**Hand-over after the visit to the hire company**

The customer hires out guarded robot cells, for small assembly jobs and for stands at fairs. It owns the machines, runs them itself and pays for every repair. It wants a small six-axis industrial arm, delivered with a mounting plate and a drumming tool for its stands. Hirers later fit tools of their own. It will take 1,500 a year.

What it needs:

- Payload 3 kg, with its centre up to 80 mm beyond the tool face. Reach 541 mm from the base axis to the wrist centre.
- Joint speeds, from base to tool: 530, 529, 538, 600, 600 and 800°/s.
- At least 300° of turn about the base.
- Positions repeated within ±0.03 mm.
- An emergency stop puts 120 N on the tool face. The arm must then hold its pose without power.
- At most 36 kg complete, so that two people can set it on its post. The post takes a plate of up to 260 mm square; cables and their connections may overhang at the back.
- Feet for M10 bolts on a 150 mm square, as the customer's tables are drilled. Tool face to ISO 9409-1-31.5-4-M5.
- The drumstick is a 5A, 14.4 mm thick and 400 mm long.
- Four 4 mm air lines and eight signal wires at the wrist, with nothing along the arm that can snag.
- Indoor use, IP40.
- The existing controller has its own cabinet. It feeds six drives at 200 V three-phase, supplies 24 V, and reads joint angles over RS-422.
- The customer's technicians change wearing parts on site with hand tools, and reset the joints' zero positions there.

The arm may cost us 6,500 euros to make, without the controller. We are a machine builder with a machining and assembly shop. There are 250,000 euros for tooling, and ten fitters for the whole line.

**Design reasoning**

The joints are A1 to A6, from base to tool.

**1. Full stretch sets the drives**

With links of 260 mm, a 20 mm shoulder offset and a 20 mm forearm offset, the reach is 20 + 260 + √(260² + 20²) = 541 mm. The load's centre lies another 75 + 80 mm out, so it pulls on A2 with 29.4 N × 0.676 m = 20 N m. I estimate 34 N m more for the links; weighing must confirm it. The stop column puts 120 N at the load's centre.

| Joint | Motor | Ratio | Motor speed | Holding: needed / rated | Stop: needed / peak |
|---|---|---|---|---|---|
| A1 | 400 W | 62.5 | 5,520 rpm | – / 59 N m | 84 / 127 N m |
| A2 | 400 W | 62.5 | 5,510 rpm | 54 / 59 N m | 115 / 127 N m |
| A3 | 200 W | 62.5 | 5,600 rpm | 23 / 30 N m | 60 / 73 N m |
| A4 | 100 W | 51 | 5,100 rpm | 5 / 11 N m | 19 / 23 N m |
| A5 | 50 W | 64 | 6,400 rpm | 4.8 / 5.1 N m | 19 / 15 N m |
| A6 | 50 W | 50 | 6,670 rpm | – / 3.7 N m | – / 12 N m |

**2. Reducers without play**

One arcminute of play in a planetary gear would move the tool face by 616 × 0.00029 = 0.18 mm. I take strain wave units, whose crossed roller bearings also carry the next link.

On A2, a 50:1 unit alone gives 1.27 × 50 × 0.75 = 48 N m, which is too little. A belt stage of 30 to 24 teeth lifts that to 59 N m and keeps the motor below its 6,000 rpm. On A5 the belt goes the other way, 16 teeth driven by 20. At 1:1 that motor would need 8,000 rpm, and it is good for 7,000.

**3. Motors beside the joints, cables through them**

A 400 W motor on the shoulder axis would reach at least 53 + 117 = 170 mm from the arm's mid-plane. Lying across the column under the joint, it stays within 94 mm. Belts therefore run on the left of A2, A3 and A5.

That frees the right side. There each fork has a ball bearing on a hollow journal, and the harness passes through it, so it twists at the joint and needs no outside loop. A one-sided arm would save the support plates, but it would leave all tilting load to the reducer's bearing.

**4. A hollow motor in the forearm**

Hoses and wires must also pass A4. A 40 mm motor beside a tube would deepen the neck by about that much, and the link arm is already hollowed to let the folded forearm pass. I use a frameless motor on a shaft with a 21.5 mm bore. An aluminium sleeve of 18 mm bore, bolted to the wrist, keeps the harness off the running shaft. The hoses, cables and wires fill about a third of it.

**5. Six sand castings and thin covers**

The column cut from solid would start as a block of about 240 × 188 × 220 mm, or 27 kg. The price rules that out. Pressure die casting loses as well: the motor rooms are undercut, and six dies would strain the tooling money. The six links are cored sand castings in A356-T6 with walls mostly about 5 mm thick, milled only where other parts fit.

The belts of A2, A3 and A5, and the cables opposite them, lie under PC-ABS covers 2.5 mm thick. One wrist cover serves both sides, so seven covers need six moulds.

**6. Base, plate and stops**

The base is a 188 mm drum cast in one with the connector box. A downward stop load and the links tip it with about 120 N m, or at worst, along a diagonal, 120 / 0.212 = 570 N on one M10 bolt. The steel mounting plate is 236 mm square and 12 mm thick, which gives the bolts 12 mm of thread.

Software ends every travel. Buffered stops back up A1, A2, A3 and A5. A1's lug is 12 × 13 mm and takes a slow overrun only. At full speed the payload alone brings ½ × 3 × 0.696² × 9.25² = 62 J, which is some 15 kN over a 4 mm buffer. The stop must therefore be made to catch the loaded arm at full speed: lug and buffer have to be sized with the links' energy added, and may use up some of the 40° that A1 turns beyond the 300° asked. On A2, A3 and A5 the payload alone brings 58, 23 and 4 J, or up to 19, 8 and 3 kN over buffers 3, 3 and 1.4 mm thick, so these stops must be worked out too.

**7. Finding zero after a repair**

A1, A2, A3 and A5 each have a sprung pin in a screwed cartridge, which a gauge pushes into a dimple on the next link. A4 and A6 are set to engraved lines. A sighting error of 0.2 mm is 0.2° on A4 and 0.6° on A6, so programs need checking after work there.

**8. Harness and electrics**

Every motor has a resolver and a spring-applied 24 V brake. A board in the base reads the resolvers and sends the angles over RS-422; a small second board keeps the mastering data. The harness is tied at every link and parts at plugs in the base and the wrist. Each motor has its own earth wire.

**9. The drumming tool**

A turned aluminium adapter holds the stick in a 14.75 mm bore with a set screw. A moulded holder and lid surround and guide it.

**Making**

- Links: A356-T6, sand cast, heat treated, milled, painted.
- Covers and stick holder: PC-ABS, injection moulded.
- Gear carriers, caps, journals and A4 motor housing: aluminium 6061-T6, turned.
- Input shafts and hollow shaft: 42CrMo4, turned, hardened on the seal tracks, ground on the seats.
- Pulleys: aluminium 7075-T6, turned, grooves milled.
- Support plates: aluminium, laser cut, then bored or reamed. Motor plates: 4 mm steel, laser cut and tapped.
- Tool flange: stainless steel 303, turned.
- Bought: motors, reducers, belts, bearings, seals, connectors and buffers.

**Assembly**

1. Build reducers, motors with their plates, and the A4 and A6 drives as bench groups, so that ten fitters can work in parallel.
2. Bolt the A1 reducer to the column, add its drive, and fit the base from below.
3. Slide the link arm into the column from the right. Fit the A2 drive on the left and the support on the right.
4. Join the elbow, with A4 inside, in the same way.
5. Bolt on the wrist fork and cable sleeve, and draw in the harness while the elbow is open.
6. Fit the swing housing, A5 journal, stop pin and A5 drive.
7. Plug in the boards, test, and close the covers.
8. Bolt the arm to its plate, master it and fit the tool.

For service, the A2, A3 and A5 belts lie under one cover each. The motor is slackened in its slots. Its brake then no longer holds the joint, so the links beyond it must first be brought where they can't fall: for A2 down onto its front stop, for A3 and A5 hanging straight down.

**Check against the brief**

- Reach: met, 541 mm.
- Payload: to be tested. By calculation A5 holds it with 4.8 of 5.1 N m and A2 with 54 of 59 N m, thin margins that rest on estimated link masses. If weighing uses them up, the links must be lightened.
- Speeds: the motors reach them on five joints. To be tested are A4's motor at 5,100 rpm and A5's reducer, whose input turns at 8,000 rpm.
- Turn about the base: met, 340° as drawn; the stronger A1 stop must leave at least 300°.
- Repeatability: to be tested.
- Emergency stop: 120 N at the tool face itself loads A5 with 9 of 15 N m. With the load's centre 80 mm out it is 19 N m, above the repeated peak: missed there, unless the reducer's allowance for rare stops covers it. The links' own braking forces come on top, so the controller's ramp is to be set by test. If the reducer's maker doesn't allow such stops, A5 needs a reducer of A4's size, with its 23 N m peak. The wrist then grows deeper and heavier, so the belt ratio, its way past the folded link arm and A2's holding margin must be worked out anew.
- Holding without power: every joint has a brake, but only A4's torque is laid down (0.35 × 51 = 18 N m, for 5 needed). A2's brake needs at least 54 / 62.5 = 0.86 N m at the motor. To be tested at full stretch.
- Mass: met by calculation, 26.5 + 5.1 + 0.5 = 32.1 of 36 kg; the changes still open must fit in the rest.
- Mounting plate: met, 236 of 260 mm, to be welded to the post with the arm off; the connector box overhangs it by 33 mm at the back, and the plugs and cables stand out beyond that.
- Feet: met, M10 on 150 mm. Tool face: met, four M5 on 31.5 mm. Drumstick: met, 14.4 × 400 mm. Air and signal lines: met, four 4 mm hoses and eight wires to the wrist.
- Controller: wired for 200 V, 24 V and RS-422; reading the angles must be tried with it.
- Nothing to snag: met for cables and hoses, which run inside from base to wrist. The column's three lugs, the link arm's gauge lug and the wrist's fittings stand out, and need guards unless the customer, yet to be asked, allows them.
- IP40: to be tested. The 1 mm gap round the floor plate is as wide as the test wire and must first be closed.
- Repair on site: met for the A2 and A3 belts, with the links lowered first. On A5 the belt half covers two of the motor's screws, so changing it is to be tested; if the key can't get past, the motor needs a slotted plate of its own. For the A1 belt the arm must leave its post, and the harness, which runs through the belt's loop, must be freed in the base. The harness is a wearing part, because it twists ±175° in A4, and changing it means opening the base and every link up to the hand; the time is to be tested.
- Resetting zero on site: to be tested with the gauge on A1, A2, A3 and A5; on A4 and A6 it is done by eye, to about 0.2° and 0.6°. The customer hasn't yet said whether that will do; if not, both need a pin too.
- Cost, tooling and labour: not costed, which must be done before release. Sand castings, mostly catalogue drives, laser-cut plates, the shared wrist cover and the bench groups serve them.

I haven't yet drawn the stronger A1 stop or a larger A5 reducer, so the model that follows lacks both. I won't release the arm without the stop, nor before the A5 reducer and the other three stops are settled.

design.py (build123d, millimetres) builds the pieces and their assembly, and ends with product, the parts list, where each made piece names the folder of its shop programs. Part 1 of 4:

FILE: design.py
"""Six-axis industrial arm, 3 kg payload, 541 mm reach, on its pedestal plate with a drumstick tool.

Each link is drawn in a frame of its own: origin on its joint, X forward, Y to the left, Z up.
The belts lie on the left of the arm, the harness on the right.
"""

import math
from collections import defaultdict, namedtuple
from functools import cache

from build123d import *


X, Y, Z = Vector(1, 0, 0), Vector(0, 1, 0), Vector(0, 0, 1)

# ---------------------------------------------------------------- axes
POSE = {"A1": -2, "A2": -48, "A3": 95, "A4": 0, "A5": -101, "A6": 0}
TRAVEL = {"A1": (-170, 170), "A2": (-170, 50), "A3": (-110, 155), "A4": (-175, 175), "A5": (-120, 120), "A6": (-350, 350)}
SPEED = {"A1": 530, "A2": 529, "A3": 538, "A4": 600, "A5": 600, "A6": 800}
# Rated: on A1 to A3 75% of the motor's torque times 30 / 24 times 50 (their reducers bear a mean of 72, 72 and 44 N m),
# on the wrist the reducer's own rating. Peak: the reducer's repeated peak
TORQUE = {"A1": (59, 127), "A2": (59, 127), "A3": (30, 73), "A4": (11, 23), "A5": (5.1, 15), "A6": (3.7, 12)}
RATIO = {"A1": 50, "A2": 50, "A3": 50, "A4": 50, "A5": 80, "A6": 50}
MASTER = {"A1": 0, "A2": -80, "A3": 90, "A5": 0}  # where the gauge pins meet their marks; A4 and A6 are set to lines at 0
SHOULDER = (20, 345)
ARM, OFFSET, FOREARM, HAND = 260, 20, 260, 75

# ---------------------------------------------------------------- general
WALL, LID_WALL, SHEET = 5, 2.5, 2  # castings, covers, brackets
SLIP = 0.03  # play of a pilot, taken off the shaft
SHAFT_GRIP = 0.006  # a bearing's inner ring is pressed on a k5 seat; its outer ring slides into an H7 bore
DRAFT = 0.02  # of cast faces
WELL_FLOOR = 2.6  # under the covers' screws
LEAD = 0.5  # lead-in chamfer
RING_LUG = 0.8  # an earth wire's terminal
TONGUE, WAIST = 10, (5, 4, 1.5)  # a cable bracket's width, and its waist: from the tip, long, deep
PITCH = {2.5: 0.45, 3: 0.5, 4: 0.7, 5: 0.8, 6: 1, 8: 1, 10: 1.5, 12: 1, 20: 1.5, 24: 1.5}
CLEAR = {2.5: 2.9, 3: 3.4, 4: 4.5, 5: 5.5, 10: 11}
CAP_HEAD = {2.5: (4.5, 2), 3: (5.5, 2.5), 4: (7, 3), 5: (8.5, 4), 10: (16, 8)}  # ISO 4762: head, key
BUTTON_HEAD = {3: (5.7, 1.65, 2), 4: (7.6, 2.2, 2.5)}  # ISO 7380: head, height, key

# ---------------------------------------------------------------- drives
Gear = namedtuple("Gear", "od length step pilot inner_pcd outer_pcd screw count recess cam cam_width cam_bore cam_pcd")
GEAR = {25: Gear(110, 37, 9.5, 85, 77, 102, 4, 12, 88, 61, 9, 24, 30),
        20: Gear(90, 33.5, 8.5, 70, 62, 84, 3, 12, 71, 49, 8, 20, 26),
        17: Gear(80, 18.5, 2, 59, 52, 74, 3, 12, 61, 41, 5, 25, None),
        14: Gear(70, 17.5, 2, 49, 43, 64, 3, 8, 50, 33, 5, 11, 17)}
RECESS_DEPTH, END_PLAY, WAVE_ROOM = 2.4, 0.1, 1.5
Motor = namedtuple("Motor", "side length brake cap pilot pcd shaft shaft_length")
MOTOR = {400: Motor(60, 117, 28, 22, 50, 70, 14, 20), 200: Motor(60, 100, 28, 22, 50, 70, 14, 20), 50: Motor(40, 87, 21, 18, 30, 46, 8, 17.5)}
MOTOR_FLANGE, MOTOR_PLATE = 6, 4
RADIAL = ("A1", "A6")  # these motors have their sockets at the side
POWER_SOCKET, SIGNAL_SOCKET, SOCKET_GAP = (10.3, 7.3, 6.5), (10.4, 4.6, 3.5), 8  # Micro-Fit 2x3, JST GH 7
BEARING = {"688": (8, 16, 5), "6800": (10, 19, 5), "6902": (15, 28, 7), "6705": (25, 32, 4), "6805": (25, 37, 7), "6807": (35, 47, 7), "6810": (50, 65, 7)}
O_RINGS = {25: ((66, 1.5), (91, 1.5)), 20: ((53, 1), (74, 1.5)), 17: ((45, 1), (64, 1.5)), 14: ((36.5, 1), (53, 1.5))}
Key = namedtuple("Key", "side length seat way")  # DIN 6885 A, with its depths in shaft and hub
KEY = {8: Key(2, 6, 1.2, 1), 12: Key(4, 8, 2.5, 1.8), 14: Key(5, 10, 3, 2.3), 34: Key(2, 8, 1.2, 1)}  # by the pulley's bore
END_SCREW, END_WASHER, END_GAP = {8: (3, 8), 12: (4, 10), 14: (4, 10)}, {3: (3.2, 12, 1.5), 4: (4.3, 18, 2)}, 0.5  # they clamp a pulley to its shoulder
SHRINK_FIT = 0.04  # of the hollow A1 pulley
SEAL = {8: (8, 14, 3), 10: (10, 17, 3), 15: (15, 24, 5), 24: (24, 32, 4), 25: (25, 32, 4), 35: (35, 42, 4)}
BELT_PITCH, BELT_LINE, BELT_BACK, BELT_TOOTH, PULLEY_FLANGE, FLAT = 5, 0.57, 1.6, 3.05, 1.5, 0.5  # HTD 5M
GROOVE_DEPTH, GROOVE_ROOT, GROOVE_FLANK, GROOVE_TIP = 2.2, 1.6, 7, 0.5  # HTD 5M: depth, radius of the root, lean of a flank, radius of the tips
# A belt stage: teeth of the driven and the driving pulley; then, from the face of the circular spline, the carrier's flange,
# the wall behind it, the hub, and start and width of the teeth.
Stage = namedtuple("Stage", "gear motor teeth span bearing flange wall hub hub_end teeth_at width bore")
STAGE = {"A1": Stage(25, 400, (30, 24), 52.5, "6807", 8, 0, 56, 13.5, 16, 10, 34),
         "A2": Stage(25, 400, (30, 24), 110, "6902", 5, 6, 36, 14, 20, 10, 12),
         "A3": Stage(20, 200, (30, 24), 137.5, "6902", 2.5, 6, 36, 14, 17.5, 10, 12),
         "A5": Stage(14, 50, (16, 20), 87.5, "6800", 2.5, 4, 25, 9.5, 11.5, 7, 8)}
A1_FACE, A2_FACE, A3_FACE, A4_FACE, A5_FACE = 155, 53, 55.5, 117.5, 42.5  # where each circular spline's face lies
A1_DISC, A1_PCD, A1_BORE, A1_BRIM, SPACER = 177, 164, 29, (77, 1.5), 20
A1_EARS = [(STAGE["A1"].span + x, y) for x in (-24, 8) for y in (-44, 44)]
A2_LEAN, A3_LEAN = 21, 12
A2_MOTOR = (SHOULDER[0] - STAGE["A2"].span * math.sin(math.radians(A2_LEAN)), SHOULDER[1] - STAGE["A2"].span * math.cos(math.radians(A2_LEAN)))
A3_MOTOR = (ARM - STAGE["A3"].span * math.cos(math.radians(A3_LEAN)), STAGE["A3"].span * math.sin(math.radians(A3_LEAN)))
A5_MOTOR = (-STAGE["A5"].span, 0)
A2_EARS, A3_EARS = [(-38, 283), (12, 283)], [(166.5, 9), (163, 28), (126, 68)]
DECK, CHEEK_RECESS = A2_FACE + STAGE["A2"].flange + STAGE["A2"].wall, 93
SUPPORT, JOURNAL_PCD = 6, 64
# The A4 motor, along its axis from the face of its circular spline.
A4_CAN, A4_STATOR, A4_TAIL, A4_BRAKE, A4_BORE, A4_TAIL_PCD = 66, 60, 53, 44, 21.5, 48.5
A4_LEAD_HOLE, A4_LEADS, A4_BUSH = 26, (-52, -65), (4, 6, 3)  # the stator's leads leave to the rear, the brake's and the resolver's into a slot
A4_TAIL_SCREWS, A4_BRAKE_SCREWS, A4_GRUB = (165, 240, 315), (39.5, 3), 200
A4_DISC, A4_HUB, A4_STUB = (38, 3, -58.5), (30, 27.6, -61.5, -54.5), (24, 3.5)  # across, thick, rear; across, flats, rear, front; across, end
A4_TUBE, A4_PILOT, A4_RING, A4_GUIDE = (18, 20.4), 28, 58.6, 25  # the cable sleeve: bore and outside, pilot, flange, and its bush
A4_SEAT, A4_FRONT, A4_COIL, A4_REAR, A4_STOP, A4_END = -21.5, -24, -43, -47, -48.5, -70.5
A6_FACE, A6_CASE, A6_OD, A6_PCD, A6_OUT_PCD = 39.5, (44, 67), 58, 49, 30
A6_LONG, A6_SHORT, A6_OUT = (15, 165, 195, 345), (75, 105, 255, 285), (77, 103, 167, 193, 257, 283)
A6_POCKET, A6_TIE = 41.2, 12.5
FLANGE_D, FLANGE_PCD, FLANGE_BORE, FLANGE_T = 40, 31.5, 20, 7  # ISO 9409-1-31.5-4-M5

# ---------------------------------------------------------------- base
PLATE, PLATE_T, PLATE_CORNER = 236, 12, 18
FOOT, FOOT_T, FOOT_PAD, RELIEF, BOLT_SQUARE = 179, 19.5, 39, 3, 150
BOLTS = [(x * BOLT_SQUARE / 2, y * BOLT_SQUARE / 2) for x in (-1, 1) for y in (-1, 1)]
BASE_PINS = [(58, 82), (58, -82)]
DRUM, DRUM_TOP, BLEND = 94, 184, 8
BOX_END, BOX_TOP, BOX_HALF, BOX_KNEE, BOX_FOOT, BOX_PLATE = -151, 179, 72, 86, 47, 3
STOP_BLOCK = (-127, -99, 8, 201)
A1_LUGS = (60, 94, 128, 232, 266, 300)
REAR_SCREWS = [(s * y, z) for y, z in ((54, 172), (65, 94), (42, 12)) for s in (-1, 1)]
FLOOR_SCREWS = [(x, s * y) for x, y in ((72, 42), (-20, 81), (-128, 42)) for s in (-1, 1)]
FLOOR_T = 1
AIR_IN = [(-44, 148), (-54, 135), (-44, 121), (-54, 107)]
USER_IN, MASTER_IN, EARTH_STUD = (-10, 114), (-34, 95), (44, 114)
MAIN_AT, MAIN_SIZE, MAIN_WINDOW, MAIN_HOLES = (4, 60), (88, 50, 8), (68, 32), (78, 40)
MOTOR_PLUG, DATA_PLUG, CONNECTOR = (20, 60), (-17, 60), 28
BASE_BRACKET = [(-4, 0), (-16, 0)]
BOARD_AT, BOARD, BOARD_HOLES, BOARD_T, STANDOFF = (-83, 0), (110, 64), (102, 56), 1.6, 8
BOARD_SOCKETS = {"J1": (-11, 15), "J2": (-25, 13.5), "J3": (-11, 0), "J4": (-25, -1), "J5": (-11, -15), "J6": (-25, -15.5), "J7": (-41, -17), "J8": (-31, -27), "J9": (39, 25)}
MEMORY_AT, MEMORY, MEMORY_HOLES = (-8, 52), (36, 20), 28

# ---------------------------------------------------------------- rotating column
# height, rear, front, half width, fullness in front and behind, widest line
COLUMN = [(180, -94, 94, 94, 2, 2, 0), (203, -94, 94, 94, 2, 2, 0), (213, -94, 88, 94, 2.1, 2, -1), (226, -94, 70, 94, 2.7, 2, -5),
          (242, -94, 54, 94, 3.6, 2.1, -10), (260, -93, 47, 94, 4, 2.3, -12), (280, -87, 50, 93, 3.8, 2.7, -10), (300, -76, 61, 92, 3.4, 3.4, -2),
          (322, -63, 74, 92, 3.2, 4.4, 8), (345, -51, 82, 91, 3.2, 5.2, 15), (365, -40, 79, 90, 3.2, 5.4, 18), (380, -30, 71, 88, 3.3, 5.2, 19),
          (392, -19, 59, 82, 3.4, 4.6, 20), (400, -8, 48, 70, 3.2, 3.8, 20), (406, 8, 32, 46, 3, 3, 20)]
COLUMN_RIM, COLUMN_GAP, COLUMN_FLOOR, COLUMN_LEDGE = 186, 51, 277, 205
SLOT_BROW, SLOT_RUN, SLOT_FALL = 30, 80, 50  # where the slot's floor falls away to the front
# Outlines are chains of arcs: x, z and radius of each corner, and the radius of the arc to the next (hollow if negative).
COLUMN_POCKET = [(-55, 211, 5, 1500), (18, 211, 5, -125), (20, 346, 43, 270)]
COLUMN_LID_SCREWS = [(-53, 214), (15, 214), (-1, 310)]
COLUMN_HOOD_SCREWS = [(-60, 246), (-24, 335), (48, 313)]
A2_SUPPORT_SCREWS, A2_SUPPORT_PINS = [(-62, 218), (-62, 266), (52, 216), (30, 266)], [(-63, 231), (42, 224)]
A1_GAUGE, A2_GAUGE, A3_GAUGE, A4_GAUGE, A5_GAUGE = -114, (-23, 394), (302, 48), (93, 28), (-33, -25)
GAUGE_TOP, GAUGE_LUG, GAUGE_THREAD = 221, 10, 8
MARK_D, MARK_T, DIMPLE = 8, 3, 3.5
ZERO_LINE = (1, 0.4, 12)  # wide, deep, long
A2_TICK = (45, 60), (47, 64)  # shows when the A2 mark nears its cartridge
STOP_LUG = (DRUM + 24, 197, 13, 6)  # tip, height of its middle, thickness, half width
COLUMN_BRACKET = (41, 238)

# ---------------------------------------------------------------- link arm
ARM_OUTLINE = [(0, 0, 63, 300), (78, -54, -30, -420), (263, 2, 60, 330), (135, 9, 80, 2500)]
ARM_SPINE, ARM_FLANK = 14, [(14, 0.3), (55, 5), (102, 23)]  # how far the outline draws in toward each side
ARM_HALF, ARM_FLOOR = 50, 178
SCOOP_AT, SCOOP = (200, 20), [(121, 52), (110, 74), (100, 104)]
ARM_ROOF = ((150, 30), (246, 13), 98, 0.2, 0.14)  # ends of the ridge, its height, slope of sides and hips
ARM_LID_SCREWS = [(107, 73), (97, -9.5), (272, 48), (250, -41)]
ARM_HOOD_SCREWS = [(116, 66), (116, -7), (274, 42), (226, -26)]
A3_SUPPORT_SCREWS, A3_SUPPORT_PINS = [(103, 64), (140, 66), (103, -8), (142, -8)], [(129, 69), (129, -9)]
ARM_TIE = (146, 42)
# What the forearm sweeps at the two ends of A3, as (radius, place along A4); folded in, it turns its wrist covers past the arm
NECK_SWEEP = 55
FOREARM_SWEEP = [[(NECK_SWEEP, 20), (NECK_SWEEP, 180)], [(60.5, 20), (60.5, 78), (NECK_SWEEP, 102), (NECK_SWEEP, 116), (69, 137), (73.5, 160), (73.5, 275)]]

# ---------------------------------------------------------------- elbow housing
BARREL, BARREL_SIDE, ELBOW_HALF, NECK_END = 72, 80, 49, 122
BRIDGE_AT, BRIDGE_TURN, BRIDGE_D = (-57, -10), -40, 7  # the harness is tied to this cast bar
HATCH_AT, HATCH, HATCH_WINDOW, HATCH_SEAT, HATCH_LEDGE = 14, (94, 66, 16), (68, 56, 10), 57, 6  # for a hand to tie and plug the harness
HATCH_SCREWS = [(HATCH_AT + side * 41, 0) for side in (-1, 1)]
ELBOW = [*((-BARREL * math.cos(a), -BARREL * math.sin(a), BARREL * math.sin(a), BARREL_SIDE * math.sin(a), 2, 2, 0) for a in map(math.radians, (3, 15, 30, 45, 60, 75, 90))),
         (30, -65, 72, 73, 2, 2, 3), (55, -49, 72, 60, 2, 2.2, 11), (75, -36, 71, 53, 2, 2.4, 17), (95, -32, 71, 51, 2, 2.3, 19), (128, -31, 71, 51, 2, 2, 20)]

# ---------------------------------------------------------------- wrist
WRIST_OUTLINE = [(-88, 0, 45, 4000), (0, 0, 45, 4000)]
WRIST_HALF, WRIST_GAP, WRIST_FLOOR, WRIST_SHOULDER = A5_FACE + STAGE["A5"].flange, 34.5, -60, -132.5
WRIST_ROOT, WRIST_COLLAR, WRIST_SPIGOT, WRIST_WINDOW = A4_FACE - FOREARM, 50, 32.5, 60
PLUG_D, PLUG_T, PLUG_GROOVE, PLUG_TONGUE = 63, 1.5, (61.6, 2), (14, 1.2, 10)  # the tongues: wide, thick, long
WRIST_ROOF = ((-86, 0), (-2, 0), 72, 0.3, 0.25)
WRIST_LID_SCREWS = [(-122, 0), (-56, 34), (-56, -34), (34, 0)]
WRIST_PLATE_SCREWS, WRIST_PINS = [(-100, 30), (-100, -30), (-45, 33), (-45, -33)], [(-76, 30), (-50, -20)]
AIR_OUT, AIR_PAD = [(-113, y) for y in (-18, -6, 6, 18)], 45
USER_OUT, USER_PAD = (-112, 27), -38
WRIST_TIE = (-84, 14)
SWING_OUTLINE = [(-43, -16, 12, 200), (0, 0, 39, 200), (-43, 16, 12, 90)]
SWING_HALF = 33
A5_STOP, A5_TRACK, A5_BUFFER = (-29, 0), (8.6, 4), (5, 7.8, 5)  # the stop pin, its groove in the swing housing, and its sleeve
# The buffers are met within a degree past each end of the travel
A1_BUFFER, A2_REAR_BUFFER, A2_FRONT_BUFFER, A3_BUFFER = (18, 9, 4), (20, 30, 3), (12, 40, 5), (12, 18, 3)
A2_BUFFERS_AT, A3_BUFFER_AT = ((-42, 32), 11), 104  # the rear one; the front one, down the slot's slope; along A4

# ---------------------------------------------------------------- tool, from the wrist centre
TOOL_FACE, TOOL_END, TOOL_GRUB, TOOL_SCREWS = 100, 114, 107, (72, 108, 252, 288)
HOLDER, HOLDER_STEP, HOLDER_END, HOLDER_WALL, HOLDER_CORNERS = 77, 152, 238, 3, (22, 35)
STICK_AT, STICK, STICK_D, STICK_BORE = 90, 400, 14.4, 14.75  # a 5A stick


# ================================================================ ways of building
Cut = namedtuple("Cut", "kind points out d depth")  # a machined feature: bore, pocket, spot, drill, ream or tap


def on_y(y, spots):
    return [Vector(x, y, z) for x, z in spots]


def on_x(x, spots):
    return [Vector(x, y, z) for y, z in spots]


def on_z(z, spots):
    return [Vector(x, y, z) for x, y in spots]


def grid(at, size):
    return [(at[0] + i * size[0] / 2, at[1] + j * size[1] / 2) for i in (-1, 1) for j in (-1, 1)]


def circle(pcd, angles, z=0, frame=Pos()):
    """Points of a bolt circle; a count in place of the angles spaces them evenly, half a step off the X axis."""
    angles = [(k + 0.5) * 360 / angles for k in range(angles)] if isinstance(angles, int) else angles
    return [(frame * Rot(0, 0, a) * Pos(pcd / 2, 0, z)).position for a in angles]


def leftward(at, y):
    return Pos(at[0], y, at[1]) * Rot(-90, 0, 0)


def rightward(at, y):
    return Pos(at[0], y, at[1]) * Rot(90, 0, 0)


def forward(x, z=0):
    return Pos(x, 0, z) * Rot(0, 90, 0)


def facing(point, out):
    return Location(Plane(origin=point, z_dir=out))


def broken(profile):
    """The corners of a half section (r, z, chamfer), with the chamfers worked in."""
    points = []
    for before, corner, after in zip([profile[-1], *profile], profile, [*profile[1:], profile[0]]):
        r, z = corner[:2]
        steps = [(other, corner[2] / math.dist(other[:2], (r, z))) for other in (before, after)] if len(corner) > 2 else [(corner, 0)]
        points += [(r + (other[0] - r) * k, z + (other[1] - z) * k) for other, k in steps]
    return points


def half_section(profile):
    return Face(Wire.make_polygon([(r, 0, z) for r, z in broken(profile)]))


def ring_section(bore, outside, z0, z1):
    return half_section([(bore / 2, z0), (outside / 2, z0), (outside / 2, z1), (bore / 2, z1)])


def cutters(cuts):
    """What the cuts take away. A tapped hole is drilled three pitches deeper than its thread."""
    solids = []
    for kind, points, out, d, depth in cuts:
        r = d / 2
        shape = [(0, 0), (r, 0), (r, -depth), (0, -depth)]
        if kind == "tap":
            core, end = (d - PITCH[d]) / 2, depth + 3 * PITCH[d]
            shape = [(0, 0), (r, 0), (r, -depth), (core, -depth), (core, -end), (0, -end - 0.36 * core)]
        if kind == "ream":
            shape = [(0, 0), (r, 0), (r, -depth - 0.3), (r - 0.1, -depth - 0.3), (r - 0.1, -depth - 1), (0, -depth - 1 - 0.36 * (r - 0.1))]
        if kind == "bore":
            shape = [(0, 0), (r + LEAD, 0), (r, -LEAD), (r, -depth), (0, -depth)]
        tool = Solid.revolve(half_section(shape), 360, Axis.Z)
        solids += [facing(p, out) * tool for p in points]
    return solids


def threads(cuts):
    return [{"male": False, "d": c.d, "pitch": PITCH[c.d], "from": list(p), "to": list(p - c.out * c.depth)} for c in cuts if c.kind == "tap" for p in c.points]


def block(x0, x1, y0, y1, z0, z1):
    return Solid.make_box(x1 - x0, y1 - y0, z1 - z0, Plane(origin=(x0, y0, z0)))


def drafted(x0, x1, z0, z1, half):
    """A block of these sizes at its sides, which swells toward the mould's parting at y = 0."""
    return Solid.make_loft([Wire.make_polygon([(x0 - k, y, z0 - k), (x1 + k, y, z0 - k), (x1 + k, y, z1 + k), (x0 - k, y, z1 + k)])
                            for y, k in ((-half, 0), (0, DRAFT * half), (half, 0))], True)


def rod(start, way, d, length):
    return Solid.make_cylinder(d / 2, length, Plane(origin=start, z_dir=way))


def across(at, d, y0, y1):
    return rod((at[0], y0, at[1]), Y, d, y1 - y0)


def zero_line(y, start, end):
    """An engraved line in the left side."""
    width, depth, _ = ZERO_LINE
    with BuildPart() as line:
        with BuildSketch(Plane.XZ.offset(depth - y)):
            SlotCenterPoint((Vector(start) + Vector(end)) / 2, end, width)
        extrude(amount=-3)
    return line.part


def under_gauge(gauge, centre, axis):
    """The place on the next link that passes under a gauge pin when the axis is mastered."""
    spot = (Rot(0, -MASTER[axis], 0) * Pos(gauge[0] - centre[0], 0, gauge[1] - centre[1])).position
    return spot.X, spot.Z


def outline(knots, y, inset=0):
    """A closed chain of tangent arcs in the side plane at y."""
    links = []
    for (x0, z0, r0, link), (x1, z1, r1, _) in zip(knots, [*knots[1:], knots[0]]):
        a, b = complex(x0, z0), complex(x1, z1)
        along = ((link - r0) ** 2 - (link - r1) ** 2 + abs(b - a) ** 2) / (2 * abs(b - a))
        centre = a + (b - a) / abs(b - a) * complex(along, math.copysign(math.sqrt((link - r0) ** 2 - along ** 2), link))
        links.append((centre, link, (a - centre) / (link - r0), (b - centre) / (link - r1)))
    edges = []
    for (x, z, r, _), before, after in zip(knots, [links[-1], *links], links):
        for centre, radius, n0, n1 in ((complex(x, z), r, before[3], after[2]), after):
            turn = math.atan2((n1 / n0).imag, (n1 / n0).real) % math.copysign(math.tau, radius)
            spots = [centre + (radius - inset) * n0 * complex(math.cos(turn * k), math.sin(turn * k)) for k in (0, 0.5, 1)]
            edges.append(Edge.make_three_point_arc(*((p.real, y, p.imag) for p in spots)))
    return Wire(edges)


def slab(knots, levels, inset=0, ruled=False):
    """A loft across the arm through one outline, drawn in by a given amount at each y."""
    return Solid.make_loft([outline(knots, y, inset + more) for y, more in levels], ruled)


def in_arcs(face, length=14):
    """A flat face with its free curves redrawn as arcs, for the laser."""
    edges = []
    for edge in face.outer_wire().edges():
        count = math.ceil(edge.length / length)
        straight = edge.length - (edge @ 1 - edge @ 0).length < 0.001
        edges += [Edge.make_line(edge @ 0, edge @ 1)] if straight else [Edge.make_three_point_arc(*(edge @ ((k + t) / count) for t in (0, 0.5, 1))) for k in range(count)]
    return Face(Wire(edges))


def section(x, z0, z1, half, upper, lower, mid):
    """An oval across X, widest at mid; upper and lower say how full its halves are (2: an ellipse)."""
    edges = []
    for high, power, way in ((z1 - mid, upper, 1), (z0 - mid, lower, -1)):
        turns = [k * math.pi / 16 for k in range(17)]
        reach = [(abs(math.cos(t)) ** power + abs(math.sin(t)) ** power) ** (-1 / power) for t in turns]
        points = [Vector(x, way * half * r * math.cos(t), mid + high * r * math.sin(t)) for t, r in zip(turns, reach)]
        edges.append(Edge.make_spline(points, [Z * (s * high * math.pi / 16) for s in (1, -1)], parameters=list(range(17)), scale=False))
    return Wire(edges)


def even(rows, count=26):
    """Rows at even steps, on curves that pass through the given ones and never overshoot them."""
    steps = [math.hypot(b[0] - a[0], max(abs(v - u) for u, v in zip(a[1:4], b[1:4]))) for a, b in zip(rows, rows[1:])]
    rates = [[(v - u) / h for u, v in zip(a, b)] for a, b, h in zip(rows, rows[1:], steps)]
    slopes = [rates[0], *([2 * p * q / (p + q) if p * q > 0 else 0 for p, q in zip(a, b)] for a, b in zip(rates, rates[1:])), rates[-1]]
    out = []
    for i in range(count):
        s, k = i * sum(steps) / (count - 1), 0
        while k < len(steps) - 1 and s > steps[k]:
            s, k = s - steps[k], k + 1
        t, h = s / steps[k], steps[k]
        out.append([(1 + 2 * t) * (1 - t) ** 2 * a + t * (1 - t) ** 2 * h * p + t * t * (3 - 2 * t) * b + t * t * (t - 1) * h * q
                    for a, b, p, q in zip(rows[k], rows[k + 1], slopes[k], slopes[k + 1])])
    return out


def body(rows, wall=0, at=Plane.XY):
    """A smooth solid along X through rows; with wall, the room inside it."""
    inner = []
    for before, row, after in zip([rows[0], *rows], rows, [*rows[1:], rows[-1]]):
        slopes = [side * (after[i] - before[i]) / (after[0] - before[0]) for i, side in ((1, -1), (2, 1), (3, 1))]
        shift = wall * math.sin(math.atan(min(slopes, key=abs)))
        low, high, half = (wall * math.hypot(1, s) - shift * s for s in slopes)
        inner.append((row[0] + shift, row[1] + low, row[2] - high, row[3] - half, *row[4:]))
    return Solid.make_loft([at * section(*row) for row in even(inner)])


def roof(start, end, height, side_slope, hip_slope, inset=0):
    """The hipped crown of a side cover, with a softened ridge."""
    run, drop = math.dist(start, end), 60
    place = Pos(start[0], height - inset, start[1]) * Rot(0, -math.degrees(math.atan2(end[1] - start[1], end[0] - start[0])), 0)
    with BuildPart() as crown:
        with BuildSketch(Plane.YZ) as gable:
            Polygon((0, 0), (-drop, drop / side_slope), (-drop, -drop / side_slope), align=None)
            fillet(gable.vertices().sort_by(Axis.X)[-1], 12 - inset)
        extrude(amount=600, both=True)
        with BuildSketch():
            Polygon((run, 0), (0, 0), (-drop / hip_slope, -drop), (run + drop / hip_slope, -drop), align=None)
        extrude(amount=600, both=True, mode=Mode.INTERSECT)
    return place * crown.part


def screw_towers(spots, y, side):
    """A cover's towers, which stand on the face at y, and the wells in them for sunk M3 screws."""
    tower = Solid.revolve(half_section([(0, 0), (4.5, 0), (5.3, 45), (0, 45)]), 360, Axis.Z)
    well = Solid.revolve(half_section([(0, -1), (1.7, -1), (1.7, WELL_FLOOR), (3.05, WELL_FLOOR), (3.85, 48), (0, 48)]), 360, Axis.Z)
    return [[facing(p, Y * side) * shape for p in on_y(y, spots)] for shape in (tower, well)]


Shell = namedtuple("Shell", "outside room towers wells edge")  # the solids that bound a moulded cover


def moulded(shell):
    with BuildPart() as hollow:
        add(shell.room)
        add(shell.towers, mode=Mode.SUBTRACT)
    with BuildPart() as cover:
        add(shell.outside)
        add(shell.edge, mode=Mode.INTERSECT)
        add(hollow.part, mode=Mode.SUBTRACT)
        add(shell.wells, mode=Mode.SUBTRACT)
    return cover.part


def motor_window(at, y0, y1, size=64):
    """The opening that a 60 mm motor passes, with room to tension its belt."""
    with BuildPart() as window:
        with BuildSketch(Plane.XZ.offset(-y1)):
            with Locations(at):
                Rectangle(size, size)
                Circle(size / 2 + 8, mode=Mode.INTERSECT)
        extrude(amount=y1 - y0)
    return window.part


def cheek_cuts(axis, at, inner):
    """Seat, pilot bore and bolt ring for a gear carrier in a left cheek."""
    stage, gear = STAGE[axis], GEAR[STAGE[axis].gear]
    seat = DECK - stage.wall
    return [Cut("pocket", on_y(inner, [at]), -Y, CHEEK_RECESS, seat - inner), Cut("bore", on_y(DECK, [at]), Y, stage.hub, stage.wall + 1),
            Cut("drill", circle(gear.inner_pcd, gear.count, 0, leftward(at, DECK)), Y, CLEAR[gear.screw], stage.wall + 1)]


def gauge_cuts(at, inner):
    return [Cut("spot", on_y(inner + GAUGE_LUG + 8, [at]), Y, 12, 8), Cut("tap", on_y(inner + GAUGE_LUG, [at]), Y, GAUGE_THREAD, GAUGE_LUG + 2)]


def barrel_cuts(size, face, half, bearing, thread=0):
    """The flexspline's seat in the left side of a barrel, and the support bearing's in the right."""
    gear, (_, outside, width) = GEAR[size], BEARING[bearing]
    seat = face - gear.length
    return [Cut("bore", [Y * half], Y, gear.od, half - seat), Cut("tap", circle(gear.outer_pcd, gear.count, 0, leftward((0, 0), seat)), Y, gear.screw, thread),
            Cut("bore", [Y * -half], -Y, outside, width + WAVE_ROOM)]


# ================================================================ base
A1_SEAT = A1_FACE - STAGE["A1"].flange
BASE_CUTS = [Cut("bore", [Z * DRUM_TOP], Z, A1_DISC, DRUM_TOP - A1_SEAT), Cut("drill", circle(A1_PCD, A1_LUGS, A1_SEAT), Z, CLEAR[5], 16),
             Cut("drill", on_z(0, BOLTS), -Z, CLEAR[10], FOOT_T + 3), Cut("ream", on_z(0, BASE_PINS), -Z, 6, 9),
             Cut("tap", on_z(RELIEF, FLOOR_SCREWS), -Z, 3, 7), Cut("tap", on_x(BOX_END, REAR_SCREWS), -X, 3, 7),
             Cut("spot", [Vector(A1_GAUGE, 0, STOP_BLOCK[3] + LEAD)], Z, MARK_D, MARK_T + LEAD)]

LUG_SEATS = Cut("spot", circle(A1_PCD - 29, A1_LUGS, A1_SEAT - 14), -Z, 40, 2)
BOLT_SEAT = FOOT_T - 1.5
BOLT_SEATS = Cut("spot", circle(274, 4, BOLT_SEAT + 4), Z, 80, 4)


def box_outline(inset=0):
    """The connector box from behind: upright above the knee, narrowing below."""
    with BuildSketch() as sketch:
        Polygon((BOX_FOOT, RELIEF), (BOX_HALF, BOX_KNEE), (BOX_HALF, BOX_TOP), (0, BOX_TOP + DRAFT * BOX_HALF),
                (-BOX_HALF, BOX_TOP), (-BOX_HALF, BOX_KNEE), (-BOX_FOOT, RELIEF), align=None)
        if inset:
            offset(amount=-inset, kind=Kind.INTERSECTION)
        fillet(sketch.vertices().group_by(Axis.Y)[1], 20)
        fillet(sketch.vertices().group_by(Axis.Y)[-2], 4)
    return sketch.sketch


def base_foot(sole):
    with BuildPart() as foot:
        add(drafted(-FOOT / 2, FOOT / 2, sole, FOOT_T, FOOT / 2))
        split(bisect_by=Plane.XY.offset(sole))
        fillet([e for e in foot.edges() if min(abs((e @ 0.5).X), abs((e @ 0.5).Y)) > FOOT / 2 - 0.1], 4)
    return foot.part


@cache
def base_outside():
    x0, x1, half, top = STOP_BLOCK
    with BuildPart() as base:
        with BuildSketch(Plane.XY.offset(RELIEF)):
            Circle(DRUM)
        extrude(amount=DRUM_TOP + BLEND)
        extrude(Plane.YZ * box_outline(), amount=-BOX_END, dir=-X)
        fillet([e for e in base.edges() if abs(math.hypot((e @ 0.5).X, (e @ 0.5).Y) - DRUM) < 0.1 and (e @ 0.5).X < 0 and RELIEF + 1 < (e @ 0.5).Z < DRUM_TOP - 1], BLEND)
        split(bisect_by=Plane.XY.offset(DRUM_TOP), keep=Keep.BOTTOM)
        add([base_foot(0), drafted(x0, x1, BOX_TOP - 1, top, half)])
        with BuildSketch():
            for turn in (0, 90):
                Rectangle(2 * FOOT, FOOT - 2 * FOOT_PAD, rotation=turn)
        extrude(amount=RELIEF, mode=Mode.SUBTRACT)
    return base.part


@cache
def base_room(past=2):
    """The core of the base: drum and box, less the lugs and screw bosses"""
    with BuildPart() as room:
        revolve(half_section([(0, -past), (DRUM - WALL, -past), (DRUM - WALL, A1_SEAT), (A1_DISC / 2 - 1.5, A1_SEAT + 3),
                              (A1_DISC / 2 - 1.5, DRUM_TOP + past), (0, DRUM_TOP + past)]))
        extrude(Plane.YZ * box_outline(WALL), amount=past - BOX_END, dir=-X)
        add(block(BOX_END + 10, 0, 6 - BOX_FOOT, BOX_FOOT - 6, -past, 20))
        with BuildSketch(Plane.XY.offset(A1_SEAT - 14)):
            for angle in A1_LUGS:
                with Locations(Rot(0, 0, angle) * Pos(A1_PCD / 2 + 6, 0)):
                    SlotCenterToCenter(12, 16)
        extrude(amount=16, mode=Mode.SUBTRACT)
        add([rod(p, Z, 15, 14 + past) for p in on_z(-past, FLOOR_SCREWS)], mode=Mode.SUBTRACT)
        add([rod(p, X, 11, 11 + past) for p in on_x(BOX_END - past, REAR_SCREWS)], mode=Mode.SUBTRACT)
    return room.part


def make_base():
    with BuildPart() as base:
        add(base_outside())
        add(base_room(), mode=Mode.SUBTRACT)
        add(cutters([*BASE_CUTS, LUG_SEATS, BOLT_SEATS]), mode=Mode.SUBTRACT)
    return base.part


# ================================================================ rotating column
UPRIGHT = Plane(origin=(0, 0, 0), x_dir=Z, z_dir=X)
A1_TOP = A1_FACE + GEAR[25].length
COLUMN_CUTS = [Cut("bore", [Z * COLUMN_RIM], -Z, GEAR[25].od, A1_TOP - COLUMN_RIM), Cut("tap", circle(GEAR[25].outer_pcd, 12, A1_TOP), -Z, 4, 8.5),
               Cut("pocket", [Z * A1_TOP], -Z, *A1_BRIM), *cheek_cuts("A2", SHOULDER, COLUMN_GAP), Cut("tap", on_y(DECK, A2_EARS), Y, 4, 8), Cut("tap", on_y(DECK, COLUMN_LID_SCREWS), Y, 3, 7.5),
               *gauge_cuts(A2_GAUGE, COLUMN_GAP), Cut("tap", [Vector(A1_GAUGE, 0, GAUGE_TOP - 11)], -Z, GAUGE_THREAD, 11.5),
               Cut("tap", on_y(-COLUMN_GAP, A2_SUPPORT_SCREWS), -Y, 4, 9), Cut("ream", on_y(-COLUMN_GAP, A2_SUPPORT_PINS), -Y, 4, 6)]


@cache
def column_skin(wall=0):
    return body(COLUMN, wall, UPRIGHT)


def column_gap(grow=0, half=COLUMN_GAP):
    """The slot between the cheeks; its floor rolls off to the rear and the front."""
    with BuildPart() as gap:
        with BuildSketch(Plane.XZ.offset(-half)) as side:
            floor = COLUMN_FLOOR - grow
            Polygon((-120, floor - 26), (-80 + grow / 3, floor), (SLOT_BROW - grow / 3, floor), (SLOT_BROW + SLOT_RUN, floor - SLOT_FALL), (SLOT_BROW + SLOT_RUN, 430), (-120, 430), align=None)
            fillet(side.vertices().filter_by(lambda v: abs(v.Y - floor) < 0.1), 16 - grow)
        extrude(amount=2 * half + 4)
    return gap.part


def gauge_lug(at, centre, y0, y1):
    """The boss that carries a mastering cartridge at the rim of a cheek."""
    foot = [c + (a - c) * 0.72 for a, c in zip(at, centre)]
    return slab([(*foot, 12, 200), (*at, 8, 200)], [(y0, -0.2), (y1, 0.2)])


@cache
def column_outside(stock=0):
    """The column before its slot is cut; stock is left on the faces that are milled."""
    with BuildPart() as column:
        add(column_skin())
        add(gauge_lug(A2_GAUGE, SHOULDER, COLUMN_GAP - 4, COLUMN_GAP + GAUGE_LUG))
        with BuildSketch(Plane.XZ):
            tip, level, thick, half = STOP_LUG
            with Locations((tip - 16, level)):
                RectangleRounded(32, thick, 3)
        extrude(amount=half, both=True)
        with BuildSketch(Plane.XY.offset(level)):  # the lug's root flares inside the stop block's path
            Polygon((DRUM - 8, -half - 11), (DRUM + 4, 1 - half), (DRUM + 4, half - 1), (DRUM - 8, half + 11), align=None)
        extrude(amount=thick / 2, both=True)
        with BuildSketch(Plane.XZ):
            Polygon((-DRUM + 4, 189), (-DRUM + 4, GAUGE_TOP), (A1_GAUGE - 9, GAUGE_TOP), (A1_GAUGE - 9, 210), (-DRUM - 2.5, 210), (-DRUM - 2.5, 189), align=None)
        extrude(amount=8, both=True, taper=1)
        add(block(-130, 130, -100, 100, 170, COLUMN_RIM - stock), mode=Mode.SUBTRACT)
        with BuildSketch(Plane.YZ):
            face = -COLUMN_GAP - stock
            Polygon((-100, COLUMN_LEDGE + stock / 3), (face, COLUMN_LEDGE + stock), (face, 430), (-100, 430), align=None)
        extrude(amount=130, both=True, mode=Mode.SUBTRACT)
        add(slab(COLUMN_POCKET, [(DECK + stock, 0), (100, -0.7)]), mode=Mode.SUBTRACT)
    return column.part


@cache
def column_room():
    """The motor bay under the slot"""
    with BuildPart() as room:
        add(column_skin(WALL))
        add(block(-100, 100, -COLUMN_GAP - 3, DECK - 6, A1_TOP + 8, 300), mode=Mode.INTERSECT)
        add(column_gap(WALL - 0.5, 100), mode=Mode.SUBTRACT)
        add([block(-100, -56, -60, -38, 190, 290), block(36, 100, -60, -38, 190, 230), block(24, 100, -60, -38, 261, 290)], mode=Mode.SUBTRACT)
        add(motor_window(A2_MOTOR, 50, DECK + 3))
        add(rod(Z * (COLUMN_RIM - 3), Z, 70, 20))
    return room.part


def make_column():
    with BuildPart() as column:
        add(column_outside())
        add(column_gap(), mode=Mode.SUBTRACT)
        add(column_room(), mode=Mode.SUBTRACT)
        add(cutters(COLUMN_CUTS), mode=Mode.SUBTRACT)
    return column.part


def column_lid_shell():
    return Shell(column_skin(), column_skin(LID_WALL), *screw_towers(COLUMN_LID_SCREWS, DECK, 1), slab(COLUMN_POCKET, [(DECK, 0.2), (100, 0.8)]))


def make_column_belt_cover():
    return moulded(column_lid_shell())


def column_hood_shell():
    return Shell(column_skin(), column_skin(LID_WALL), *screw_towers(COLUMN_HOOD_SCREWS, -COLUMN_GAP - SUPPORT, -1),
                 block(-130, 130, -130, -COLUMN_GAP - 0.3, COLUMN_LEDGE + 0.5, 440))


def make_column_cable_cover():
    return moulded(column_hood_shell())


# ================================================================ link arm
A2_MARK, A3_MARK = under_gauge(A2_GAUGE, SHOULDER, "A2"), under_gauge(A3_GAUGE, (ARM, 0), "A3")
ARM_CUTS = [*barrel_cuts(25, A2_FACE, ARM_HALF, "6810", 8.5), *cheek_cuts("A3", (ARM, 0), ARM_HALF),
            Cut("tap", on_y(DECK, A3_EARS), Y, 4, 7), Cut("tap", on_y(DECK, ARM_LID_SCREWS), Y, 3, 7.5),
            *gauge_cuts(A3_GAUGE, ARM_HALF), Cut("spot", on_y(ARM_HALF, [A2_MARK]), Y, MARK_D, MARK_T),
            Cut("tap", on_y(-ARM_HALF, A3_SUPPORT_SCREWS), -Y, 4, 9), Cut("ream", on_y(-ARM_HALF, A3_SUPPORT_PINS), -Y, 4, 6)]


@cache
def arm_flank(inset=0):
    """The left side of the link arm, from its spine outward."""
    return slab(ARM_OUTLINE, ARM_FLANK, inset)


@cache
def arm_scoop(inset=0, stock=0):
    """What is hollowed from the left side at the waist, so that the arm passes between the column's cheeks."""
    low, middle, high = [(r - 1.1 * inset, y) for r, y in SCOOP]
    floor = ARM_HALF - inset
    with BuildPart() as scoop:
        with BuildSketch(Plane(origin=(SCOOP_AT[0], 0, SCOOP_AT[1]))):
            with BuildLine():
                foot = (low[0] + 0.6 * inset, floor) if inset else low
                ThreePointArc(foot, middle, high)
                Polyline(*dict.fromkeys([high, (320, high[1]), (320, floor + stock), (foot[0], floor + stock), foot]))
            make_face()
        revolve(axis=Axis((SCOOP_AT[0], 0, SCOOP_AT[1]), Y))
    return scoop.part & block(-100, SCOOP_AT[0] - 30, 0, 120, -150, 150)


def arm_skin(inset=0, stock=0):
    with BuildPart() as skin:
        add(slab(ARM_OUTLINE, [(-ARM_SPINE, ARM_FLANK[0][1]), (0, 0), ARM_FLANK[0]], inset, ruled=True))
        add([arm_flank(inset), arm_flank(inset).mirror(Plane.XZ)])
        add([arm_scoop(inset, stock), arm_scoop(inset, stock).mirror(Plane.XZ)], mode=Mode.SUBTRACT)
    return skin.part


def arm_gap(grow=0, half=ARM_HALF):
    """The fork's slot, notched for the forearm at both ends of its travel."""
    with BuildPart() as gap:
        add(block(ARM_FLOOR - grow, 360, -70, 70, -100, 120))
        for angle, sweep in zip(TRAVEL["A3"], FOREARM_SWEEP):
            profile = [(0, sweep[0][1]), *((r + grow, x) for r, x in sweep), (0, sweep[-1][1])]
            add(Pos(ARM, 0, 0) * Rot(0, angle, 0) * forward(0, OFFSET) * Rot(0, 0, 90) * Solid.revolve(half_section(profile), 360, Axis.Z))
        add(block(-30, 360, -ARM_HALF - 6, half + grow, -100, 120), mode=Mode.INTERSECT)
    return gap.part


@cache
def arm_outside(stock=0):
    with BuildPart() as arm:
        add(arm_skin(0, stock))
        add(gauge_lug(A3_GAUGE, (ARM, 0), ARM_HALF - 4, ARM_HALF + GAUGE_LUG))
        add(block(-100, 360, -ARM_HALF - stock, DECK + stock, -100, 120), mode=Mode.INTERSECT)
    return arm.part


@cache
def arm_room():
    """The cable way through the waist and the bay of the A3 motor"""
    seat = A2_FACE - GEAR[25].length
    with BuildPart() as room:
        add(arm_skin(WALL))
        add(block(-100, 360, -ARM_HALF - 3, DECK - 7, -100, 120), mode=Mode.INTERSECT)
        add(arm_gap(WALL, 64), mode=Mode.SUBTRACT)
        add([across((0, 0), 121, seat - 8, 60), across((0, 0), 77, -60, 11 - ARM_HALF)], mode=Mode.SUBTRACT)
        add([block(80, 170, -60, -38, 57, 100), block(80, 170, -60, -38, -40, -2.5)], mode=Mode.SUBTRACT)
        add([motor_window(A3_MOTOR, 45, DECK + 3), across((0, 0), 70, 0, ARM_HALF + 3), across((0, 0), 59, -ARM_HALF - 3, -20)])
    return room.part


def make_link_arm():
    with BuildPart() as arm:
        add(arm_outside())
        add(arm_gap(), mode=Mode.SUBTRACT)
        add(arm_room(), mode=Mode.SUBTRACT)
        add([*cutters(ARM_CUTS), zero_line(ARM_HALF, *A2_TICK)], mode=Mode.SUBTRACT)
    return arm.part


def crowned(flank, crown, above, radius):
    """A flank under its crown, with the edge between them rounded."""
    with BuildPart() as lobe:
        add(flank)
        add(crown, mode=Mode.INTERSECT)
        top = [e for f in lobe.faces() if f.normal_at().Y > 0.9 and f.center().Y > above for e in f.edges()]
        fillet([e for e in top if sum(e.is_same(other) for other in top) == 1], radius)
    return lobe.part


@cache
def arm_lobe(inset=0):
    flank = (arm_flank(inset) & block(-100, 360, ARM_HALF + 0.1 - inset / 5, 120, -100, 120)) - arm_scoop(inset)
    return crowned(flank, roof(*ARM_ROOF, inset), DECK, 4 - inset)


def arm_lid_shell():
    return Shell(arm_lobe(), arm_lobe(LID_WALL), *screw_towers(ARM_LID_SCREWS, DECK, 1), block(0, 360, DECK, 120, -100, 120))


def make_arm_belt_cover():
    return moulded(arm_lid_shell())


def arm_hood_shell():
    return Shell(arm_lobe().mirror(Plane.XZ), arm_lobe(LID_WALL).mirror(Plane.XZ), *screw_towers(ARM_HOOD_SCREWS, -ARM_HALF - SUPPORT, -1),
                 block(0, 360, -120, -ARM_HALF - 0.3, -100, 120))


def make_arm_cable_cover():
    return moulded(arm_hood_shell())


# ================================================================ elbow housing
A4, BRIDGE = forward(A4_FACE, OFFSET), Rot(0, BRIDGE_TURN, 0) * Pos(*BRIDGE_AT)
LEAD_NOTCH = Cut("pocket", circle(A4_CAN + 3, [0], A4_SEAT, A4), X, 10, 12)  # lets the A4 drive's leads through
NECK_LINE = (ELBOW_HALF, *((x, A4_GAUGE[1]) for x in (NECK_END - ZERO_LINE[2], NECK_END + 2)))
ELBOW_CUTS = [*barrel_cuts(20, A3_FACE, ELBOW_HALF, "6810", 6.6), Cut("spot", on_y(ELBOW_HALF, [A3_MARK, A4_GAUGE]), Y, MARK_D, MARK_T),
              Cut("tap", on_z(HATCH_SEAT, HATCH_SCREWS), Z, 3, HATCH_LEDGE + LEAD),
              Cut("bore", [Vector(NECK_END, 0, OFFSET)], X, GEAR[17].od, NECK_END - A4_FACE - A4_SEAT),
              Cut("pocket", [Vector(A4_FACE + A4_SEAT, 0, OFFSET)], X, A4_CAN + 1.5, 13),
              Cut("tap", circle(GEAR[17].outer_pcd, 12, A4_SEAT, A4), X, 3, 6.3)]


@cache
def elbow_outside(stock=0):
    with BuildPart() as elbow:
        add([body(ELBOW), leftward(A3_MARK, 15) * Solid.make_cone(6.6, 5.7, ELBOW_HALF - 12)])
        add(block(-100, NECK_END + stock, -ELBOW_HALF - stock, ELBOW_HALF + stock, -100, 100), mode=Mode.INTERSECT)
    return elbow.part


def hatch_prism(size, floor, inset=0):
    length, width, corner = size
    with BuildPart() as prism:
        with BuildSketch(Plane.XY.offset(floor)):
            with Locations((HATCH_AT, 0)):
                RectangleRounded(length - 2 * inset, width - 2 * inset, corner - inset)
        extrude(amount=BARREL + 3 - floor)
    return prism.part


@cache
def elbow_room():
    """The bay of the A4 motor"""
    seat, tail = A3_FACE - GEAR[20].length, A4_TAIL / 2
    with BuildPart() as room:
        add(body(ELBOW, WALL))
        add(block(-100, A4_FACE + A4_SEAT - 10, WALL - ELBOW_HALF, ELBOW_HALF - WALL, -100, 100), mode=Mode.INTERSECT)
        add([across((0, 0), 100, seat - 6.5, 60), block(-100, 20, 27.5, 60, -100, 100), across((0, 0), 77, -60, 11 - ELBOW_HALF)], mode=Mode.SUBTRACT)
        add(block(HATCH_AT - HATCH[0] / 2 - WALL, HATCH_AT + HATCH[0] / 2 + WALL, -60, 60, HATCH_SEAT - HATCH_LEDGE, 100), mode=Mode.SUBTRACT)
        add(hatch_prism(HATCH_WINDOW, HATCH_SEAT - HATCH_LEDGE - 0.5))
        with Locations(BRIDGE):
            Cylinder(BRIDGE_D / 2, 100, mode=Mode.SUBTRACT)
        add([across((0, 0), 60, 0, ELBOW_HALF + 3), across((0, 0), 59, -ELBOW_HALF - 3, -20), rod((70, 0, OFFSET), X, A4_CAN - 2, 56)])
        revolve(A4 * half_section([(0, A4_END - 1.5), (tail + 1.5, A4_END - 1.5, 1.5), (tail + 1.5, A4_STOP), (0, A4_STOP)]), Axis(Z * OFFSET, X))
    return room.part


def make_elbow_housing():
    with BuildPart() as elbow:
        add(elbow_outside())
        add(elbow_room(), mode=Mode.SUBTRACT)
        add([hatch_prism(HATCH, HATCH_SEAT), zero_line(*NECK_LINE)], mode=Mode.SUBTRACT)
        add(cutters([*ELBOW_CUTS, LEAD_NOTCH]), mode=Mode.SUBTRACT)
    return elbow.part


HATCH_UP = Rot(-90, 0, 0)  # like the other covers, the elbow's is drawn with its outside toward Y

def elbow_lid_shell():
    """Lies flush in the top of the elbow"""
    outside, room = (body(ELBOW, wall, Plane(HATCH_UP)) for wall in (0, LID_WALL))

    def rim(inset, floor):
        return Solid.make_loft([HATCH_UP * hatch_prism(HATCH, z, inset + DRAFT * (z - HATCH_SEAT)).faces().sort_by(Axis.Z)[0].outer_wire() for z in (floor, BARREL + 2)], True)

    return Shell(outside, room & rim(LID_WALL, HATCH_SEAT - 1), *screw_towers(HATCH_SCREWS, HATCH_SEAT, 1), rim(0.2, HATCH_SEAT))


def make_elbow_cover():
    return moulded(elbow_lid_shell())


# ================================================================ wrist
WEB, WEB_RELIEF, JOURNAL_SEAT = 6, 0.6, (38, 44, 2.5)
WRIST_WEB = WRIST_ROOT + WEB
COLLAR_LINE = (ELBOW_HALF, *((x, A4_GAUGE[1] - OFFSET) for x in (NECK_END - FOREARM - 1, WRIST_SHOULDER + 2)))
WRIST_CUTS = [Cut("bore", [X * (WRIST_ROOT - 1.5)], -X, GEAR[17].pilot, 1.5), Cut("pocket", [X * WRIST_ROOT], -X, GEAR[17].cam + 2, WEB_RELIEF),
              Cut("bore", [X * (WRIST_ROOT + WEB_RELIEF)], -X, *SEAL[A4_STUB[0]][1:]), Cut("pocket", [X * (WRIST_ROOT + WEB_RELIEF)], -X, A4_PILOT, 9),
              Cut("drill", circle(GEAR[17].inner_pcd, 12, 0, forward(WRIST_ROOT)), -X, CLEAR[3], 9),
              Cut("pocket", [X * WRIST_FLOOR], X, WRIST_WINDOW, PLUG_TONGUE[2] + 3), Cut("pocket", [X * (WRIST_WEB + 3)], X, WRIST_WINDOW - 0.5, 3),
              Cut("pocket", [X * WRIST_FLOOR], X, PLUG_D, PLUG_T), Cut("pocket", [X * (WRIST_FLOOR - PLUG_TONGUE[2] + PLUG_GROOVE[1])], X, *PLUG_GROOVE),
              Cut("pocket", [Y * WRIST_HALF], Y, GEAR[14].od + 2, 13), Cut("pocket", [Y * -WRIST_HALF], -Y, *JOURNAL_SEAT[1:]),
              Cut("bore", [Y * (2.5 - WRIST_HALF)], -Y, JOURNAL_SEAT[0], 10), *gauge_cuts(A5_GAUGE, SWING_HALF + 1),
              Cut("spot", on_y(-WRIST_HALF, [A5_STOP]), -Y, 10, 1.5), Cut("ream", on_y(-WRIST_HALF, [A5_STOP]), -Y, 8, 11),
              *(cut for s in (1, -1) for cut in (Cut("tap", on_y(s * WRIST_HALF, WRIST_PLATE_SCREWS), Y * s, 3, 7), Cut("ream", on_y(s * WRIST_HALF, WRIST_PINS), Y * s, 4, 6))),
              Cut("spot", on_z(AIR_PAD + 5, AIR_OUT), Z, 11, 5), Cut("tap", on_z(AIR_PAD, AIR_OUT), Z, 8, 11),
              Cut("spot", on_z(USER_PAD - 8, [USER_OUT]), -Z, 19, 8), Cut("tap", on_z(USER_PAD, [USER_OUT]), -Z, 12, 9)]


def wrist_slab(inset=0, half=WRIST_HALF):
    return slab(WRIST_OUTLINE, [(-half, half / 30), (0, 0), (half, half / 30)], inset, ruled=True)


@cache
def wrist_outside(stock=0):
    seam, half = NECK_END - FOREARM + 1, WRIST_HALF + stock
    with BuildPart() as wrist:
        with BuildSketch():
            Polygon((WRIST_ROOT - 1.5 - stock, 0), (-96, 0), (-96, 42), (-122, WRIST_COLLAR - 1), (seam - stock, WRIST_COLLAR + stock / 15),
                    (seam - stock, WRIST_SPIGOT + stock), (WRIST_ROOT - 1.5 - stock, WRIST_SPIGOT + stock), align=None)
        revolve(axis=Axis.X)
        add([wrist_slab(0, WRIST_HALF + 3), drafted(-120, -100, 30, AIR_PAD + 1.5, 25)])
        add([block(WRIST_SHOULDER + stock, 60, half, 60, -60, 60), block(WRIST_SHOULDER + stock, 60, -60, -half, -60, 60)], mode=Mode.SUBTRACT)
    return wrist.part


def wrist_gap():
    with BuildPart() as gap:
        with BuildSketch():
            with Locations((WRIST_FLOOR + 75, 0)):
                RectangleRounded(150, 2 * WRIST_GAP, 2)
        extrude(amount=80, both=True)
    return gap.part


@cache
def wrist_room():
    """The bay of the A5 motor, open to both sides"""
    with BuildPart() as room:
        add(wrist_slab(WALL - 1))
        with BuildSketch():
            Polygon((WRIST_WEB + 1.5, 0), (-98, 0), (-98, 37), (-122, 42), (-131, 42), (-131, 31), (WRIST_WEB + 1.5, 31), align=None)
        revolve(axis=Axis.X)
        add(block(-150, WRIST_FLOOR - 4.5, 6 - WRIST_HALF, WRIST_HALF - 6, -60, 40), mode=Mode.INTERSECT)
        add([rod((*USER_OUT, -60), Z, 27, 27), block(-120, -106, -40, 40, AIR_PAD - 8, 60)], mode=Mode.SUBTRACT)
        with BuildSketch(Plane.XZ):
            with Locations((A5_MOTOR[0] - 4.5, 0)):
                RectangleRounded(53, 44, 5)
        extrude(amount=WRIST_HALF + 3, both=True)
        add([block(WRIST_FLOOR - PLUG_TONGUE[2] - 1.5, WRIST_FLOOR, -10, 10, z, z + 25) for z in (-50, 25)], mode=Mode.SUBTRACT)
        add([rod(X * (WRIST_FLOOR - 14), X, WRIST_WINDOW - 3, 16), rod(X * (WRIST_ROOT - 5), X, 20, 15)])
    return room.part


def make_wrist_fork():
    with BuildPart() as wrist:
        add(wrist_outside())
        add(wrist_gap(), mode=Mode.SUBTRACT)
        add(wrist_room(), mode=Mode.SUBTRACT)
        add([*cutters(WRIST_CUTS), zero_line(*COLLAR_LINE)], mode=Mode.SUBTRACT)
    return wrist.part


def wrist_lid_shell():
    lobes = [crowned(slab(WRIST_OUTLINE, [(WRIST_HALF - 1 - inset, 1.4 - inset / 9), (WRIST_HALF + 35, 5.4)], inset), roof(*WRIST_ROOF, inset), WRIST_HALF, 4 - inset)
             for inset in (0, LID_WALL)]
    towers, wells = screw_towers(WRIST_LID_SCREWS, WRIST_HALF + STAGE["A5"].wall, 1)
    gauge = leftward(A5_GAUGE, WRIST_HALF + STAGE["A5"].wall)  # its tower stands on the plate, which shuts the well
    return Shell(*lobes, [*towers, gauge * Solid.make_cone(7.2, 7.8, 30)], [*wells, gauge * Pos(0, 0, -1) * Solid.make_cone(5.8, 6.5, 35)], block(-150, 60, WRIST_HALF + 0.3, 100, -60, 60))


def make_wrist_cover():
    return moulded(wrist_lid_shell())


A5_SHORT, A5_LONG = (22.5, 157.5, 202.5, 337.5), (67.5, 112.5, 247.5, 292.5)  # the flexspline's screws over the motor's pocket, and beside it
A5_SEAT, A6_SEAT = A5_FACE - GEAR[14].length, A6_FACE - 1.5
SWING_CUTS = [*(cut for cut in barrel_cuts(14, A5_FACE, SWING_HALF, "6805") if cut.kind == "bore"),
              *(Cut("tap", circle(GEAR[14].outer_pcd, angles, 0, leftward((0, 0), A5_SEAT)), Y, 3, depth) for angles, depth in ((A5_SHORT, 7), (A5_LONG, 10.5))),
              Cut("pocket", [Y * -SWING_HALF], -Y, 32, 15), Cut("spot", on_y(SWING_HALF, [A5_GAUGE]), Y, MARK_D, MARK_T),
              Cut("bore", [X * A6_FACE], X, A6_OD - 3, 1.5), Cut("tap", circle(A6_PCD, A6_LONG, 0, forward(A6_SEAT)), X, 3, 10)]
A6_POCKETS = [(7.2, MOTOR[50].length - MOTOR[50].cap + 1), (4.5, MOTOR_FLANGE + 1)]  # corner radius and depth, for the motor's body and its flange


@cache
def swing_outside(stock=0):
    half = SWING_HALF + stock
    with BuildPart() as swing:
        add(slab(SWING_OUTLINE, [(-half, half / 50), (0, 0), (half, half / 50)], ruled=True))
        with BuildSketch():
            RectangleRounded(114, 2 * SWING_HALF + 8, 22)
        extrude(amount=50, both=True, mode=Mode.INTERSECT)
        add(rod(X * 10, X, A6_OD + 3, A6_FACE + stock - 10))
    return swing.part


@cache
def swing_room():
    """The core for the A6 motor's pocket and the way to its sockets, with stock for milling"""
    motor = MOTOR[50]
    with BuildPart() as room:
        with BuildSketch(Plane.YZ.offset(A6_SEAT + 1.5 - A6_POCKETS[0][1])):
            RectangleRounded(A6_POCKET - 4, A6_POCKET - 4, 6)
        extrude(amount=A6_POCKETS[0][1] + 4)
        add([rod(X * (A6_SEAT - motor.length - 2), X, A6_POCKET - 4.4, motor.cap + 4), across((0, 0), 28, -SWING_HALF - 3, 0)])
    return room.part


def a6_pocket(corner, depth):
    with BuildPart() as pocket:
        with BuildSketch(Plane.YZ.offset(A6_SEAT)):
            RectangleRounded(A6_POCKET, A6_POCKET, corner)
        extrude(amount=-depth)
    return pocket.part


def a5_reach():
    """The groove's ends meet the stop pin's sleeve half a degree past the travel of A5"""
    return TRAVEL["A5"][1] + 0.5 - math.degrees((A5_TRACK[0] - A5_BUFFER[1]) / 2 / -A5_STOP[0])


def a5_track():
    (width, depth), reach = A5_TRACK, a5_reach()
    with BuildPart() as track:
        with BuildSketch(Plane.XZ.offset(SWING_HALF)):
            SlotArc(Edge.make_circle(-A5_STOP[0], start_angle=180 - reach, end_angle=180 + reach), width)
        extrude(amount=-depth)
    return track.part


def make_swing_housing():
    with BuildPart() as swing:
        add(swing_outside())
        add(swing_room(), mode=Mode.SUBTRACT)
        add([*(a6_pocket(*size) for size in A6_POCKETS), a5_track()], mode=Mode.SUBTRACT)
        add(cutters(SWING_CUTS), mode=Mode.SUBTRACT)
    return swing.part
